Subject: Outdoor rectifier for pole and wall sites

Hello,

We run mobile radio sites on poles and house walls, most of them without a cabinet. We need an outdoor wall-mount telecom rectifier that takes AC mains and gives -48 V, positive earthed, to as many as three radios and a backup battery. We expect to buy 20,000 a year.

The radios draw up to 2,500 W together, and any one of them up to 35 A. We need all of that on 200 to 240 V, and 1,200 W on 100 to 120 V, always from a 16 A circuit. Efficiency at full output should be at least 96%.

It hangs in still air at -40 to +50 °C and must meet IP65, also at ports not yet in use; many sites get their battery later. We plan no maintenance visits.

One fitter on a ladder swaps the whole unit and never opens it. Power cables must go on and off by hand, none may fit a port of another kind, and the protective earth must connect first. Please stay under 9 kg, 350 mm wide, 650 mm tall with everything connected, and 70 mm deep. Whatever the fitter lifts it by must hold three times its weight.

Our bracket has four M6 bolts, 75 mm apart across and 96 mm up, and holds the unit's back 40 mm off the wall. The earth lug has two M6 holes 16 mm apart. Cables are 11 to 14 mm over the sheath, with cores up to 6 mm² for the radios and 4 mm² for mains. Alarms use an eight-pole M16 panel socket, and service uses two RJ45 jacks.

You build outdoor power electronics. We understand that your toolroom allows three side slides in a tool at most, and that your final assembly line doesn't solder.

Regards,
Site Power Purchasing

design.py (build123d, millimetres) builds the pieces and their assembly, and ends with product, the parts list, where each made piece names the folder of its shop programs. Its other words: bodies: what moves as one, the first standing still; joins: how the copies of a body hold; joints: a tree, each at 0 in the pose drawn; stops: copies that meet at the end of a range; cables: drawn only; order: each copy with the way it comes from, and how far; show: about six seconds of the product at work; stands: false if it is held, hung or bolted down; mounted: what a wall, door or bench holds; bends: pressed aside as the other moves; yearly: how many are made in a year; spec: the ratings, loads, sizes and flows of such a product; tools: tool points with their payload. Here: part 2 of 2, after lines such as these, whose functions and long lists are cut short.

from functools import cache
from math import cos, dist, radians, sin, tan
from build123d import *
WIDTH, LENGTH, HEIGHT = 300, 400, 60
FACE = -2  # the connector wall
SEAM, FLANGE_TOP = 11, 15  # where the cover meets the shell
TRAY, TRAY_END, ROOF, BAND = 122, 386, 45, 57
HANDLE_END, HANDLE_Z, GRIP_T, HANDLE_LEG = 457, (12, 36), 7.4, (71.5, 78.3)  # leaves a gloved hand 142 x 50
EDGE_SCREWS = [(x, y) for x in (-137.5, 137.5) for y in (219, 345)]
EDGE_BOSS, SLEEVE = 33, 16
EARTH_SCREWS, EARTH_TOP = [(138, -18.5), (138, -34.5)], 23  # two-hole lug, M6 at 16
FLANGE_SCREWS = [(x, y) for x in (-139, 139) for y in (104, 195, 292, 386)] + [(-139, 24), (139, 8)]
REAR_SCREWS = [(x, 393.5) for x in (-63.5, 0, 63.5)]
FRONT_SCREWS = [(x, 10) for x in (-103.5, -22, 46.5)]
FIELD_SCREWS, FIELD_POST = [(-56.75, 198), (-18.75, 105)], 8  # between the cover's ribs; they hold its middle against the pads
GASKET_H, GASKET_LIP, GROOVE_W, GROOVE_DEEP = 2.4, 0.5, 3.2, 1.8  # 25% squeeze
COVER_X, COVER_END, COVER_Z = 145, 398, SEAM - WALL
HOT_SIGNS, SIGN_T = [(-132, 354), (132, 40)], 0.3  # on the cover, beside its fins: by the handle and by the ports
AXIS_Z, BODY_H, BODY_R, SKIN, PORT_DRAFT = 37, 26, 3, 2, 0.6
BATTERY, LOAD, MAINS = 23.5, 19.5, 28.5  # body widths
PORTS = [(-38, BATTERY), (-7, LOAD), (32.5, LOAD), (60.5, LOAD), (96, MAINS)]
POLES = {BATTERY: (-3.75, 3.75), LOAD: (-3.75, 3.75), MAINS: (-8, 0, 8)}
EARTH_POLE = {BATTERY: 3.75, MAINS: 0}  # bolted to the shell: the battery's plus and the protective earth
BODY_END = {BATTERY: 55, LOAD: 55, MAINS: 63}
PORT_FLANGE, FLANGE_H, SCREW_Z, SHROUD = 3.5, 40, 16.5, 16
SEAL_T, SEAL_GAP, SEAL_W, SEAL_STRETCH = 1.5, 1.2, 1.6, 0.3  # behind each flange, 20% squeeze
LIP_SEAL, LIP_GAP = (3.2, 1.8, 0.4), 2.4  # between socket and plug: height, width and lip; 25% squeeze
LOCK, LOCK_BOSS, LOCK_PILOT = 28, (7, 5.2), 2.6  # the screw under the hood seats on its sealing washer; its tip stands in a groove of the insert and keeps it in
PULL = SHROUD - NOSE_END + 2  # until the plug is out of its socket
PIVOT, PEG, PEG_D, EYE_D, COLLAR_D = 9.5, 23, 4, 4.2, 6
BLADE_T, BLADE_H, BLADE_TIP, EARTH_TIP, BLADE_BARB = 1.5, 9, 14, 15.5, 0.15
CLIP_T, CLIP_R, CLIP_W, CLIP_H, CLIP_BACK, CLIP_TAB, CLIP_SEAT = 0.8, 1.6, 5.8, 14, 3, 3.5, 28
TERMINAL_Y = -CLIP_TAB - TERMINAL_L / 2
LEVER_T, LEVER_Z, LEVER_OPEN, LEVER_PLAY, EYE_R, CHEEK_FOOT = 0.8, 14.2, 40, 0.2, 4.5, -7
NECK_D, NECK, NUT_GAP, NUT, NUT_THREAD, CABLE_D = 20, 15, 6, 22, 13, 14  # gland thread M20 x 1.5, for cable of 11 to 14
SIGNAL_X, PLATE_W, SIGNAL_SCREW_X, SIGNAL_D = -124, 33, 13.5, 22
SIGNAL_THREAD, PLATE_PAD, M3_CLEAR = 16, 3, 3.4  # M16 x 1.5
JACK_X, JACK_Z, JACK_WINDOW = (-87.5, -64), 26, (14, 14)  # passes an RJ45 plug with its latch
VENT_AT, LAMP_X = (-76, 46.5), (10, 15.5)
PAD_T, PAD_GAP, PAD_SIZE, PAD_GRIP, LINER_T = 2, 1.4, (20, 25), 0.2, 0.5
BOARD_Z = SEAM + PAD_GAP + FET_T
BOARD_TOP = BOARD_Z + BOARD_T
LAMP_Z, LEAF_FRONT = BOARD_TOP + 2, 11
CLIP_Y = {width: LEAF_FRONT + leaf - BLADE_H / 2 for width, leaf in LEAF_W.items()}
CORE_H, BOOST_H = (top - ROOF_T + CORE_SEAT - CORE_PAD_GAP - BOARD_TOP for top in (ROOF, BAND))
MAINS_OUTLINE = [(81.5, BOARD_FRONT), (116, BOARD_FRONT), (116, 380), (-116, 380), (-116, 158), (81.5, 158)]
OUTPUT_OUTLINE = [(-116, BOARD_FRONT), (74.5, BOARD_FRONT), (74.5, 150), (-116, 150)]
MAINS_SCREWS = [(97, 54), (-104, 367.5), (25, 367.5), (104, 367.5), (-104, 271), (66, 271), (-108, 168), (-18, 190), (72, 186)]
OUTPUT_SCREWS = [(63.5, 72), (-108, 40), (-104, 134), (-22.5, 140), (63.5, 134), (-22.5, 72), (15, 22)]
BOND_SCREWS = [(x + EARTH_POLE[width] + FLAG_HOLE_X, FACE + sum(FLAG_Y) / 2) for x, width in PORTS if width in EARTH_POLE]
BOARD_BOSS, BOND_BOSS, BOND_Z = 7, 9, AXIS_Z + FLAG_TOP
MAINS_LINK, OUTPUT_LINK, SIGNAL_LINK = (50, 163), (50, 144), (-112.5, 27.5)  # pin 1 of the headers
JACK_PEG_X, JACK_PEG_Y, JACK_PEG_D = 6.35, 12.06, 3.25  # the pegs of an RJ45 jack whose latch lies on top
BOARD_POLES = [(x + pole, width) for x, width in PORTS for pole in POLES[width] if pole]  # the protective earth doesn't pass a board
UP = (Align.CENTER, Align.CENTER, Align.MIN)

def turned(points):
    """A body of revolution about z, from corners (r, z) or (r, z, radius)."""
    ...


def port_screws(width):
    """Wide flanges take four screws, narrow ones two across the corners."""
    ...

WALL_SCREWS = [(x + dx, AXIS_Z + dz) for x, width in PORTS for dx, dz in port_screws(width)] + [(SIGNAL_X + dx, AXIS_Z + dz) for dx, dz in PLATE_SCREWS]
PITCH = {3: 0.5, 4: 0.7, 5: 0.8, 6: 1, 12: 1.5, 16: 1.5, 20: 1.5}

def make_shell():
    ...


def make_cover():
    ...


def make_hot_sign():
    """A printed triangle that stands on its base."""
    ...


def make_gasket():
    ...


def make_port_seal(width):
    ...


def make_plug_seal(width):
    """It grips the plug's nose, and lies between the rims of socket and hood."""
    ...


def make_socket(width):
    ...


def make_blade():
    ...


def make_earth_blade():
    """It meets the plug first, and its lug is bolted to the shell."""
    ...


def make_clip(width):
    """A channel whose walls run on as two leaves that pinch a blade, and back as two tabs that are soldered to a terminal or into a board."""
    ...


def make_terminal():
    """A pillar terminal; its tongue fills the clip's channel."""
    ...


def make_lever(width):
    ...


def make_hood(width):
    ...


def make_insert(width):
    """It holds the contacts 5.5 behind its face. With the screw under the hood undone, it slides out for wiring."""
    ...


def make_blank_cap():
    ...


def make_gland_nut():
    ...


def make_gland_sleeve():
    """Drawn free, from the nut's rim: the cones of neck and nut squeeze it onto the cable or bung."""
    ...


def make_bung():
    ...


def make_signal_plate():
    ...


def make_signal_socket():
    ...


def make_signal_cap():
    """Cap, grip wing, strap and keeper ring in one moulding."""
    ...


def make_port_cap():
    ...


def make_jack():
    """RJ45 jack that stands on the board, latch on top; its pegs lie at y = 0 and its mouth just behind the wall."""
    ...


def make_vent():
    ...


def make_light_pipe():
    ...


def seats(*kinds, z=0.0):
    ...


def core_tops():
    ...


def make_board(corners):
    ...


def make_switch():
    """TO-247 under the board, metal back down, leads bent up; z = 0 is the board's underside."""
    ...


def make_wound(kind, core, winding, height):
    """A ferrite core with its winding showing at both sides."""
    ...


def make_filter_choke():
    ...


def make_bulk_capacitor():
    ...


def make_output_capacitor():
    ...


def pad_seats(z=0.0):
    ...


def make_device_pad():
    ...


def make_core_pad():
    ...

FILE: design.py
def make_liner():
    with BuildPart() as liner:
        with BuildSketch():
            with Locations((0, 196)):
                RectangleRounded(2 * TRAY - 8, 372, 4)
            with Locations(pad_seats()):
                RectangleRounded(PAD_SIZE[0] - PAD_GRIP, PAD_SIZE[1] - PAD_GRIP, 1, mode=Mode.SUBTRACT)
            with Locations(FRONT_SCREWS):
                RectangleRounded(14, 14, 2, mode=Mode.SUBTRACT)
            with Locations(FIELD_SCREWS):
                Circle(FIELD_POST / 2 + 0.5, mode=Mode.SUBTRACT)
        extrude(amount=LINER_T)
    return liner.part

# Standard parts

def make_pan_screw(size, length, washer=0):
    """The washer, if it has one, is captive."""
    head, high = {3: (5.6, 2.4), 4: (8, 3.1), 6: (12, 4.6)}[size]  # ISO 7045
    with BuildPart() as screw:
        add(Pos(0, 0, washer) * turned([(0, -length), (size / 2, -length), (size / 2, 0), (head / 2, 0), (head / 2, 0.6 * high), (0.36 * head, high), (0, high)]))
        if washer:
            Cylinder(head / 2 + 0.5, washer, align=UP)
        with BuildSketch(Plane.XY.offset(washer + high)):
            Rectangle(size, size / 5)
            Rectangle(size / 5, size)
        extrude(amount=-high / 2, mode=Mode.SUBTRACT)
    return screw.part


def make_edge_screw():
    with BuildPart() as screw:
        add(turned([(0, -45), (2.5, -45), (2.5, 0), (4.25, 0), (4.25, 5), (0, 5)]))  # ISO 4762
        with BuildSketch(Plane.XY.offset(5)):
            RegularPolygon(2, 6, major_radius=False)
        extrude(amount=-2.5, mode=Mode.SUBTRACT)
    return screw.part


def make_set_screw():
    with BuildPart() as screw:
        add(turned([(0, -8), (1.5, -8), (2, -7.5), (2, 0), (0, 0)]))  # ISO 4026
        with BuildSketch():
            RegularPolygon(1, 6, major_radius=False)
        extrude(amount=-2.5, mode=Mode.SUBTRACT)
    return screw.part


def make_edge_sleeve():
    return turned([(2.65, 0), (5, 0), (5, 1), (3.75, 1), (3.75, SLEEVE), (2.65, SLEEVE)])


def make_o_ring():
    with BuildPart() as ring:
        Torus(13.25, 0.75)
    return ring.part


def port(x, depth=0.0, across=0.0):
    return Pos(x + across, FACE - depth, AXIS_Z)


def on_wall(x, z, depth=0.0):
    """For round pieces whose z points out of the wall."""
    return Pos(x, FACE - depth, z) * Rot(90, 0, 0)


BATTERY_X, MAINS_X = PORTS[0][0], PORTS[-1][0]
LOAD_X = [x for x, width in PORTS if width == LOAD]
GLANDS = [on_wall(x, AXIS_Z, BODY_END[width] + NUT_GAP) for x, width in PORTS[1:]]
CONTACTS = [port(x, CLIP_SEAT, pole) for x, width in PORTS[1:] for pole in POLES[width]]
CLIP_SEATS = [Pos(x, CLIP_Y[width], BOARD_TOP) * Rot(90, 0, 0) for x, width in BOARD_POLES]
LIP_AT, LOCK_Z = SHROUD + LIP_GAP / 2, AXIS_Z - BODY_H / 2 - LOCK_BOSS[1]
FLIP = Rot(180, 0, 0)

if __name__ == "__main__":
    load_socket, load_lever, load_seal, load_hood, load_insert = (make(LOAD) for make in (make_socket, make_lever, make_port_seal, make_hood, make_insert))
    plug_seal, blade, earth_blade, clip, terminal = make_plug_seal(LOAD), make_blade(), make_earth_blade(), make_clip(LOAD), make_terminal()
    battery_clip, nut, sleeve, bung, port_cap, light_pipe = make_clip(BATTERY), make_gland_nut(), make_gland_sleeve(), make_bung(), make_port_cap(), make_light_pipe()
    switch, filter_choke, bulk, output = make_switch(), make_filter_choke(), make_bulk_capacitor(), make_output_capacitor()
    transformer, device_pad, core_pad = make_wound("Transformer", (56, 30), (44, 46), CORE_H), make_device_pad(), make_core_pad()
    m3, m4, earth_screw = make_pan_screw(3, 8), make_pan_screw(4, 10, 1), make_pan_screw(6, 12, 1.6)
    edge_sleeve, edge_screw, set_screw, lock_screw = make_edge_sleeve(), make_edge_screw(), make_set_screw(), make_pan_screw(3, 10, 1)
    service_jack, hot_sign = make_jack(), make_hot_sign()
    assembly = Compound(children=[
        Location() * make_shell(),  # Shell-1
        Location() * make_cover(),  # Cover-1
        Pos(0, 0, SEAM + GROOVE_DEEP - GASKET_H / 2) * make_gasket(),  # Cover gasket-1
        Pos(0, 0, SEAM) * make_liner(),  # Liner-1
        Pos(0, 0, BOARD_Z) * make_board(MAINS_OUTLINE),  # Mains board-1
        Pos(0, 0, BOARD_Z) * make_board(OUTPUT_OUTLINE),  # Output board-1
        *[seat * switch for seat in seats("Boost switch", z=BOARD_Z)],  # Boost switch
        *[seat * switch for seat in seats("Primary switch", z=BOARD_Z)],  # Primary switch
        *[seat * switch for seat in seats("Secondary switch", z=BOARD_Z)],  # Secondary switch
        *[seat * switch for seat in seats("Load switch", z=BOARD_Z)],  # Load switch
        *[seat * transformer for seat in seats("Transformer", z=BOARD_TOP)],  # Transformer
        seats("Boost choke", z=BOARD_TOP)[0] * make_wound("Boost choke", (33, 29), (26, 33), BOOST_H),  # Boost choke-1
        seats("Resonant choke", z=BOARD_TOP)[0] * make_wound("Resonant choke", (32, 16), (25, 23), CORE_H),  # Resonant choke-1
        *[seat * filter_choke for seat in seats("Filter choke", z=BOARD_TOP)],  # Filter choke

        *[seat * bulk for seat in seats("Bulk capacitor", z=BOARD_TOP)],  # Bulk capacitor
        *[seat * output for seat in seats("Output capacitor", z=BOARD_TOP)],  # Output capacitor
        *[seat * device_pad for seat in pad_seats(SEAM + PAD_GAP - PAD_T)],  # Device pad
        *[seat * core_pad for seat in core_tops()],  # Core pad
        port(BATTERY_X) * make_socket(BATTERY),  # Battery socket-1
        *[port(x) * load_socket for x in LOAD_X],  # Load socket
        port(MAINS_X) * make_socket(MAINS),  # Mains socket-1
        port(BATTERY_X) * make_lever(BATTERY),  # Battery lever-1
        *[port(x) * load_lever for x in LOAD_X],  # Load lever
        port(MAINS_X) * make_lever(MAINS),  # Mains lever-1
        port(BATTERY_X, SEAL_GAP - SEAL_T) * make_port_seal(BATTERY),  # Battery seal-1

        *[port(x, SEAL_GAP - SEAL_T) * load_seal for x in LOAD_X],  # Load seal
        port(MAINS_X, SEAL_GAP - SEAL_T) * make_port_seal(MAINS),  # Mains seal-1
        on_wall(BATTERY_X, AXIS_Z, LIP_AT) * make_plug_seal(BATTERY),  # Cap seal-1
        *[on_wall(x, AXIS_Z, LIP_AT) * plug_seal for x in LOAD_X],  # Load plug seal
        on_wall(MAINS_X, AXIS_Z, LIP_AT) * make_plug_seal(MAINS),  # Mains plug seal-1
        *[port(x, across=pole) * blade for x, width in PORTS for pole in POLES[width] if pole != EARTH_POLE.get(width)],  # Blade
        *[port(x, across=EARTH_POLE[width]) * earth_blade for x, width in PORTS if width in EARTH_POLE],  # Earth blade
        port(BATTERY_X) * make_blank_cap(),  # Blank cap-1
        *[port(x) * load_hood for x in LOAD_X],  # Load hood
        port(MAINS_X) * make_hood(MAINS),  # Mains hood-1
        *[port(x) * load_insert for x in LOAD_X],  # Load insert
        port(MAINS_X) * make_insert(MAINS),  # Mains insert-1
        *[place * clip for place in CONTACTS + CLIP_SEATS[2:]],  # Contact clip
        *[place * battery_clip for place in CLIP_SEATS[:2]],  # Battery clip
        *[place * terminal for place in CONTACTS],  # Terminal
        *[place * Pos(0, TERMINAL_Y, CLIP_H / 2) * set_screw for place in CONTACTS],  # Terminal screw
        *[Pos(x, FACE - LOCK, LOCK_Z) * FLIP * lock_screw for x, _ in PORTS],  # Hood screw
        *[place * nut for place in GLANDS],  # Gland nut
        *[place * sleeve for place in GLANDS],  # Gland sleeve
        *[place * bung for place in GLANDS],  # Bung
        port(SIGNAL_X) * make_signal_plate(),  # Signal plate-1
        on_wall(SIGNAL_X, AXIS_Z, 0.35) * make_o_ring(),  # Plate O-ring-1
        on_wall(SIGNAL_X, AXIS_Z, PORT_FLANGE) * make_signal_socket(),  # Signal socket-1
        port(SIGNAL_X, PORT_FLANGE) * make_signal_cap(),  # Signal cap-1
        *[Pos(x, FACE, JACK_Z) * port_cap for x in JACK_X],  # Port cap
        *[Pos(x, JACK_PEG_Y, BOARD_TOP) * service_jack for x in JACK_X],  # Service jack
        on_wall(*VENT_AT) * make_vent(),  # Vent-1
        *[on_wall(x, LAMP_Z) * light_pipe for x in LAMP_X],  # Light pipe
        *[on_wall(x, z, PORT_FLANGE) * m3 for x, z in WALL_SCREWS],  # Flange screw
        *[Pos(x, y, BOARD_Z) * FLIP * m3 for x, y in MAINS_SCREWS + OUTPUT_SCREWS],  # Board screw
        *[Pos(x, y, COVER_Z) * FLIP * m4 for x, y in FLANGE_SCREWS + REAR_SCREWS],  # Cover screw
        *[Pos(x, y, COVER_Z) * FLIP * m4 for x, y in FRONT_SCREWS + FIELD_SCREWS],  # Sealing screw
        *[Pos(x, y, BOND_Z - BLADE_T) * FLIP * m4 for x, y in BOND_SCREWS],  # Bond screw
        *[Pos(x, y, EDGE_BOSS) * edge_sleeve for x, y in EDGE_SCREWS],  # Edge sleeve
        *[Pos(x, y, EDGE_BOSS + SLEEVE) * edge_screw for x, y in EDGE_SCREWS],  # Edge screw
        *[Pos(x, y, EARTH_TOP) * earth_screw for x, y in EARTH_SCREWS],  # Earth screw
        *[Pos(x, y, COVER_Z - SIGN_T) * hot_sign for x, y in HOT_SIGNS],  # Hot sign
    ])


ALUMINIUM, GREY = "aluminium A380", "#c9cfd2 paint"
NYLON, BLACK, RUBBER = "PA6-GF30 V0", "black plastic", "black rubber"
CAPTIVE_SCREW = "socket head screw M5 x 45, captive in a flanged sleeve 7.5 x 16"


def made(folder, material, finish, **more):
    return {"folder": folder, "material": material, "finish": finish, **more}


def bought(name, finish, material, grams, **more):
    return {"bought": name, "finish": finish, "material": material, "grams": grams, **more}


def thread(male, size, start, end):
    return {"threads": [{"male": male, "d": size, "pitch": PITCH[size], "from": start, "to": end}]}


def neck_thread(width):
    return thread(True, NECK_D, [0, -BODY_END[width] - NECK, 0], [0, -BODY_END[width] - 1, 0])


def copies(name, first, last=None):
    return [f"{name}-{k}" for k in (range(first, last + 1) if last else range(1, first + 1))]


def put(names, way, travel):
    return {"put": names, "from": way, "travel": travel}


OUTWARD, INWARD, ABOVE, BELOW = [0, -1, 0], [0, 1, 0], [0, 0, 1], [0, 0, -1]
KINDS = [("battery", "Battery", 1), ("load 1", "Load", 1), ("load 2", "Load", 2), ("load 3", "Load", 3), ("mains", "Mains", 1)]
bodies, joints, stops, bends, joins, cables, socket_steps, plug_steps = {"frame": ["Shell-1"]}, [], [], [], [], [], [], []
BOARD_CLIPS = copies("Battery clip", 2) + copies("Contact clip", len(CONTACTS) + 1, len(CONTACTS + CLIP_SEATS[2:]))  # they plug onto the blades, so the boards come out by their screws
blades, earth_blades, contacts, board_clips = iter(copies("Blade", 9)), iter(copies("Earth blade", 2)), iter(range(1, len(CONTACTS) + 1)), iter(BOARD_CLIPS)
for number, ((name, kind, k), (x, width)) in enumerate(zip(KINDS, PORTS)):
    socket, lever, flange_seal, lock = f"{kind} socket-{k}", f"{kind} lever-{k}", f"{kind} seal-{k}", f"Hood screw-{number + 1}"
    own_blades = [next(earth_blades if pole == EARTH_POLE.get(width) else blades) for pole in POLES[width]]
    joins += [[blade, socket, "press"] for blade in own_blades] + [[next(board_clips), blade, "clamp"] for blade, pole in zip(own_blades, POLES[width]) if pole]
    socket_steps += [{"group": f"{name} socket", "steps": [{"put": [socket]}, put(own_blades, INWARD, 32), put([flange_seal], INWARD, 45)]}, put([f"@{name} socket"], OUTWARD, 60)]
    if width == BATTERY:
        hood, insert, face_seal = "Blank cap-1", "Blank cap-1", "Cap seal-1"
        groups = {f"{name} cap": [{"put": [hood]}, put([face_seal], INWARD, 20)]}
        cables.append({"d": 1.5, "finish": RUBBER, "through": [  # the cap's tether has an eye under its screw and one under a flange screw
            [f"{name} plug", [x + 3, FACE - LOCK, LOCK_Z - 0.5], [1, 0, -1]], ["frame", [x + 11, FACE - 20, LOCK_Z - 12], INWARD],
            ["frame", [x + port_screws(width)[1][0], FACE - PORT_FLANGE - 1, AXIS_Z - SCREW_Z - 2.8], [0, 0.3, 1]]]})
    else:
        hood, insert, face_seal, own = f"{kind} hood-{k}", f"{kind} insert-{k}", f"{kind} plug seal-{k}", [next(contacts) for _ in POLES[width]]
        clips, terminals, set_screws = ([f"{piece}-{n}" for n in own] for piece in ("Contact clip", "Terminal", "Terminal screw"))
        sleeve, nut, bung = (f"{piece}-{number}" for piece in ("Gland sleeve", "Gland nut", "Bung"))
        joins += [[clip, insert, "press"] for clip in clips] + [[*pair, "solder"] for pair in zip(terminals, clips)] + [[sleeve, hood, "press"]]
        joins.append([bung, sleeve, "press"])  # as delivered: the installer takes it out, and screws the site's cable into the terminals
        joins.append([nut, sleeve, "press"])  # the nut is screwed on the neck's moulded thread, and so presses the sleeve
        groups = {f"{name} insert": [{"put": clips}, put(terminals, OUTWARD, 10), put(set_screws, ABOVE, 12), put([insert], INWARD, 45), put([face_seal], INWARD, 20)],
                  f"{name} hood": [{"put": [hood]}, put([sleeve], OUTWARD, 20), put([nut], OUTWARD, 30), put([bung], OUTWARD, 25)]}
        end, (reach, rise) = FACE - BODY_END[width], [(24, 0), (21, 18), (22, 16), (44, 0)][number - 1]
        cables.append({"d": 1.5, "finish": RUBBER, "through": [  # the tether is moulded with the bung and has a ring round the neck
            [f"{name} plug", [x + NECK_D / 2, end - 3, AXIS_Z], [1, 0.2, rise / 20]], [f"{name} plug", [x + reach, end - 16, AXIS_Z + rise], OUTWARD],
            [f"{name} plug", [x + 2.2, end - NUT_GAP - NUT - 3.5, AXIS_Z], [-1, -0.2, -rise / 20]]]})
    joins += [[face_seal, insert, "press"], [flange_seal, socket, "press"]]
    bodies[f"{name} lever"], bodies[f"{name} plug"] = [lever], [copy for steps in groups.values() for step in steps for copy in step["put"]] + [lock]
    joints += [{"name": f"{name} latch", "type": "hinge", "on": "frame", "moves": f"{name} lever", "at": [x, FACE - PIVOT, AXIS_Z], "axis": [-1, 0, 0], "range": [0, LEVER_OPEN],
                "holds_by": [lever, socket]},  # open, by friction on the collars; shut, the seal holds it past centre on its stop
               {"name": f"{name} pull", "type": "slide", "on": "frame", "moves": f"{name} plug", "at": [x, FACE, AXIS_Z], "axis": OUTWARD, "range": [0, PULL], "comes_out": True, "after": {f"{name} latch": LEVER_OPEN}}]
    stops += [{"joint": f"{name} latch", "at": 0, "between": [lever, hood]}, {"joint": f"{name} latch", "at": LEVER_OPEN, "between": [lever, socket]}]
    bends.append([lever, hood])  # past centre it is the seal that gives, and the plug that moves in by 0.2
    parts = [f"@{group}" for group in groups]
    whole = [{"put": parts[:1]}, *(put([part], OUTWARD, 35) for part in parts[1:]), put([lock], BELOW, 15)]
    plug_steps += [*({"group": group, "steps": steps} for group, steps in groups.items()), {"group": f"{name} plug", "steps": whole}, put([f"@{name} plug"], OUTWARD, 30)]
    plug_steps.append(put([lever], ABOVE, 30))  # its cheeks are sprung over the pivot pegs

PRIMARY, SECONDARY = copies("Boost switch", 2) + copies("Primary switch", 6), copies("Secondary switch", 4) + copies("Load switch", 3)
CORE_COPIES = copies("Transformer", 2) + ["Resonant choke-1"] + copies("Filter choke", 2) + ["Boost choke-1"]
ON_MAINS = PRIMARY + CORE_COPIES + copies("Bulk capacitor", 5) + BOARD_CLIPS[-2:]
ON_OUTPUT = SECONDARY + copies("Transformer", 2) + copies("Output capacitor", 6) + BOARD_CLIPS[:-2] + copies("Service jack", 2)
joins += [[part, "Mains board-1", "solder"] for part in ON_MAINS] + [[part, "Output board-1", "solder"] for part in ON_OUTPUT]
joins += [[can, "Mains board-1", "glue"] for can in copies("Bulk capacitor", 5)]
link = [([MAINS_LINK[0] + 3.75, MAINS_LINK[1], BOARD_TOP + 7], ABOVE), ([OUTPUT_LINK[0] + 3.75, OUTPUT_LINK[1], BOARD_TOP + 7], BELOW)]  # between the boards
signal_lead = [([SIGNAL_X + 4, FACE - PORT_FLANGE + 8, AXIS_Z], [0.5, 1, 0]), ([-98, 22, 46], [1, 0, 0]), ([-72, 29, 46], INWARD), ([-92, 34, 42], [-1, -0.3, 0]),
               ([SIGNAL_LINK[0] + 7, SIGNAL_LINK[1], BOARD_TOP + 6], BELOW)]  # with slack to plug it in before the boards go home
cables += [{"d": 3, "finish": "grey rubber", "through": [["frame", *point] for point in points]} for points in (link, signal_lead)]
joins += [[pad, "Liner-1", "press"] for pad in copies("Device pad", 15)]  # the liner's windows only place them: they stick to the cover by their own tack
joins += [[pad, "Shell-1", "press"] for pad in copies("Core pad", 6)]
joins += [["Liner-1", "Cover-1", "glue"], ["Cover gasket-1", "Shell-1", "press"]] + [[pipe, "Shell-1", "glue"] for pipe in copies("Light pipe", 2)]
joins += [[sign, "Cover-1", "glue"] for sign in copies("Hot sign", 2)]
joins += [["Signal cap-1", "Signal socket-1", "press"]] + [[cap, "Shell-1", "press"] for cap in copies("Port cap", 2)]  # they pull off by hand

product = {
    "name": "Outdoor wall-mount telecom rectifier, 48 V 3000 W",
    "yearly": 20000,
    "pieces": {
        "Shell": made("shell", ALUMINIUM, GREY),
        "Cover": made("cover", ALUMINIUM, GREY),
        "Cover gasket": made("cover_gasket", "silicone", "grey rubber"),  # a conductive grade
        "Liner": made("liner", "PC V0", BLACK),
        "Mains board": made("mains_board", "FR4", "green plastic"),  # each board's controller needs firmware, which is left out
        "Output board": made("output_board", "FR4", "green plastic"),
        "Device pad": made("device_pad", "silicone", "#d98c9a rubber"),  # both pads are soft filled gap sheet of 3 W/mK
        "Core pad": made("core_pad", "silicone", "#d98c9a rubber"),
        **{f"{kind} socket": made(f"{kind.lower()}_socket", NYLON, BLACK) for kind in ("Battery", "Load", "Mains")},
        **{f"{kind} lever": made(f"{kind.lower()}_lever", "stainless spring steel 301", "stainless steel", flexible=True) for kind in ("Battery", "Load", "Mains")},
        **{f"{kind} seal": made(f"{kind.lower().replace(' ', '_')}_seal", "silicone", RUBBER) for kind in ("Battery", "Load", "Mains", "Cap", "Load plug", "Mains plug")},
        **{f"{kind} hood": made(f"{kind.lower()}_hood", NYLON, BLACK, **neck_thread(width)) for kind, width in (("Load", LOAD), ("Mains", MAINS))},
        **{f"{kind} insert": made(f"{kind.lower()}_insert", NYLON, BLACK) for kind in ("Load", "Mains")},
        "Blade": made("blade", "copper", "tin"),
        "Earth blade": made("earth_blade", "copper", "tin"),
        **{f"{kind} clip": made(f"{kind.lower()}_clip", "phosphor bronze", "tin", flexible=True) for kind in ("Contact", "Battery")},
        "Terminal": made("terminal", "brass C360", "tin"),
        "Blank cap": made("blank_cap", NYLON, BLACK),
        "Gland nut": made("gland_nut", NYLON, BLACK, **thread(False, NECK_D, [0, 0, 0], [0, 0, NUT_THREAD])),
        "Gland sleeve": made("gland_sleeve", "rubber EPDM", RUBBER),
        "Bung": made("bung", "rubber EPDM", RUBBER),
        "Signal plate": made("signal_plate", ALUMINIUM, GREY),
        "Signal cap": made("signal_cap", "rubber EPDM", RUBBER),
        "Port cap": made("port_cap", "rubber EPDM", RUBBER),
        "Light pipe": made("light_pipe", "PC", "clear"),
        "Boost switch": bought("SiC cascode FET 650 V 27 mOhm, TO-247, 10 W loss", BLACK, "epoxy", 6),  # losses are those of the hottest copy, at 3000 W on 200 V
        "Primary switch": bought("superjunction MOSFET 650 V 31 mOhm, TO-247, 7 W loss", BLACK, "epoxy", 6),
        "Secondary switch": bought("MOSFET 200 V 130 A, TO-247, 7 W loss", BLACK, "epoxy", 6),
        "Load switch": bought("MOSFET 100 V 195 A 2.6 mOhm, TO-247, 7 W loss", BLACK, "epoxy", 6),  # with 40 A in its branch
        "Transformer": bought("planar ferrite transformer 200 V to 2 x 50 V, 1.5 kVA, 11 W loss", "dark grey plastic", "ferrite", 280),
        "Boost choke": bought("boost choke 250 uH 20 A, 14 W loss", "dark grey plastic", "ferrite", 210),
        "Resonant choke": bought("resonant choke 15 uH 12 A, 6 W loss", "dark grey plastic", "ferrite", 70),
        "Filter choke": bought("common-mode choke 2 x 2 mH 20 A, 3 W loss", "copper", "ferrite", 75),
        "Bulk capacitor": bought("electrolytic capacitor 220 uF 450 V 105 C, 20 x 50", "#4a2c2a plastic", "aluminium", 26),
        "Output capacitor": bought("hybrid polymer capacitor 470 uF 63 V 125 C, 6 A ripple, 16 x 20", "#16325c plastic", "aluminium", 7),
        "Signal socket": bought("sealed panel socket, 8 poles on potted single cores, 60 V, M16 x 1.5", BLACK, "PA6", 9, **thread(True, SIGNAL_THREAD, [0, 0, 0], [0, 0, -8])),
        "Vent": bought("PTFE membrane vent plug M12 x 1.5 with O-ring, IP68", BLACK, "PA6", 3, **thread(True, 12, [0, 0, 0], [0, 0, -7])),
        "Plate O-ring": {"bought": "ORING 25x1.5", "material": "rubber EPDM"},
        "Service jack": bought("RJ45 jack, surface-mounted, latch on top, two locating pegs", BLACK, "PA6", 3),
        "Hot sign": bought("self-adhesive hot-surface sign ISO 7010 W017, printed aluminium, for 150 C", "#f9a800 paint", "aluminium", 0.2),
        **{name: bought("pan head screw M4 x 10 with captive toothed washer", "stainless steel", "stainless steel 304", 2, **thread(True, 4, [0, 0, 0], [0, 0, -9]))
           for name in ("Cover screw", "Bond screw")},  # they earth the cover and the shell
        "Hood screw": bought("thread-forming pan head screw 3 x 10 for plastics, with captive EPDM sealing washer", "stainless steel", "stainless steel 304", 1,
                             threads=[{"male": True, "d": 3, "pitch": -1.3, "from": [0, 0, 0], "to": [0, 0, -9]}]),
        "Terminal screw": {"bought": "ISO4026 M4x8", "finish": "zinc steel"},
        "Sealing screw": bought("pan head screw M4 x 10 with captive EPDM sealing washer", "stainless steel", "stainless steel 304", 2, **thread(True, 4, [0, 0, 0], [0, 0, -9])),
        "Earth screw": bought("pan head screw M6 x 12 with captive toothed washer", "stainless steel", "stainless steel 304", 7, **thread(True, 6, [0, 0, 0], [0, 0, -10.4])),
        "Edge screw": bought(CAPTIVE_SCREW, "stainless steel", "stainless steel 304", 8, **thread(True, 5, [0, 0, -23], [0, 0, -45])),
        "Edge sleeve": bought(CAPTIVE_SCREW, "blackened steel", "stainless steel 304", 3),
        # screws without a toothed washer are set with thread locker
        **{name: {"bought": "ISO7045 M3x8", "finish": "stainless steel", "material": "stainless steel 304"} for name in ("Flange screw", "Board screw")},
    },
    "bodies": bodies, "joins": joins, "joints": joints, "stops": stops, "bends": bends, "cables": cables,
    "order": [
        {"put": ["Shell-1"]}, *socket_steps,
        {"group": "signal port", "steps": [{"put": ["Signal plate-1"]}, put(["Signal socket-1"], OUTWARD, 20), put(["Plate O-ring-1"], INWARD, 15)]},
        put(["@signal port"], OUTWARD, 30), put(copies("Flange screw", len(WALL_SCREWS)), OUTWARD, 30), put(copies("Bond screw", 2), BELOW, 50), put(copies("Light pipe", 2), OUTWARD, 20),
        {"group": "boards", "steps": [
            {"put": ["Mains board-1", "Output board-1"]}, put(PRIMARY + SECONDARY, BELOW, 15),
            put(CORE_COPIES + copies("Bulk capacitor", 5) + copies("Output capacitor", 6) + BOARD_CLIPS + copies("Service jack", 2), ABOVE, 15)]},
        put(copies("Core pad", 6), BELOW, 55), put(["@boards"], BELOW, 70), put(copies("Board screw", len(MAINS_SCREWS + OUTPUT_SCREWS)), BELOW, 30), put(["Cover gasket-1"], BELOW, 20),
        {"group": "cover", "steps": [{"put": ["Cover-1"]}, put(copies("Hot sign", 2), BELOW, 10), put(["Liner-1"], ABOVE, 10), put(copies("Device pad", 15), ABOVE, 10)]},
        put(["@cover"], BELOW, 30), put(copies("Cover screw", len(FLANGE_SCREWS + REAR_SCREWS)) + copies("Sealing screw", len(FRONT_SCREWS + FIELD_SCREWS)), BELOW, 30),
        *[put(list(unit), ABOVE, 65) for unit in zip(copies("Edge screw", 4), copies("Edge sleeve", 4))], put(copies("Earth screw", 2), ABOVE, 55),
        put(["Vent-1"], OUTWARD, 20), put(copies("Port cap", 2), OUTWARD, 20), put(["Signal cap-1"], OUTWARD, 30), *plug_steps],
    "show": [{"move": {f"mains {joint}": value}, "seconds": 1.25} for joint, value in (("latch", LEVER_OPEN), ("pull", PULL), ("pull", 0), ("latch", 0))] + [{"light": True, "seconds": 1}],
    "stands": False, "mounted": ["Shell-1"],  # by its four M6 bosses, with +y up
    "spec": {"size": [None, None, HEIGHT], "grams": 8100, "volts": 230, "watts": 3000, "ip": 65,
             "mates": [["Shell-1", "M6"]],
             "swap": {"pull": INWARD, "grip": "Shell-1", "tools": True},  # lifted off its bracket by the handle
             "amps": {"Blade-1": 62.5, BOARD_CLIPS[0]: 62.5, "Blade-2": 40, "Contact clip-1": 40, "Terminal-1": 40},
             "loads": [{"on": "Shell-1", "newtons": 320, "way": INWARD, "at": [0, HANDLE_END - GRIP_T / 2, sum(HANDLE_Z) / 2]}]},
}
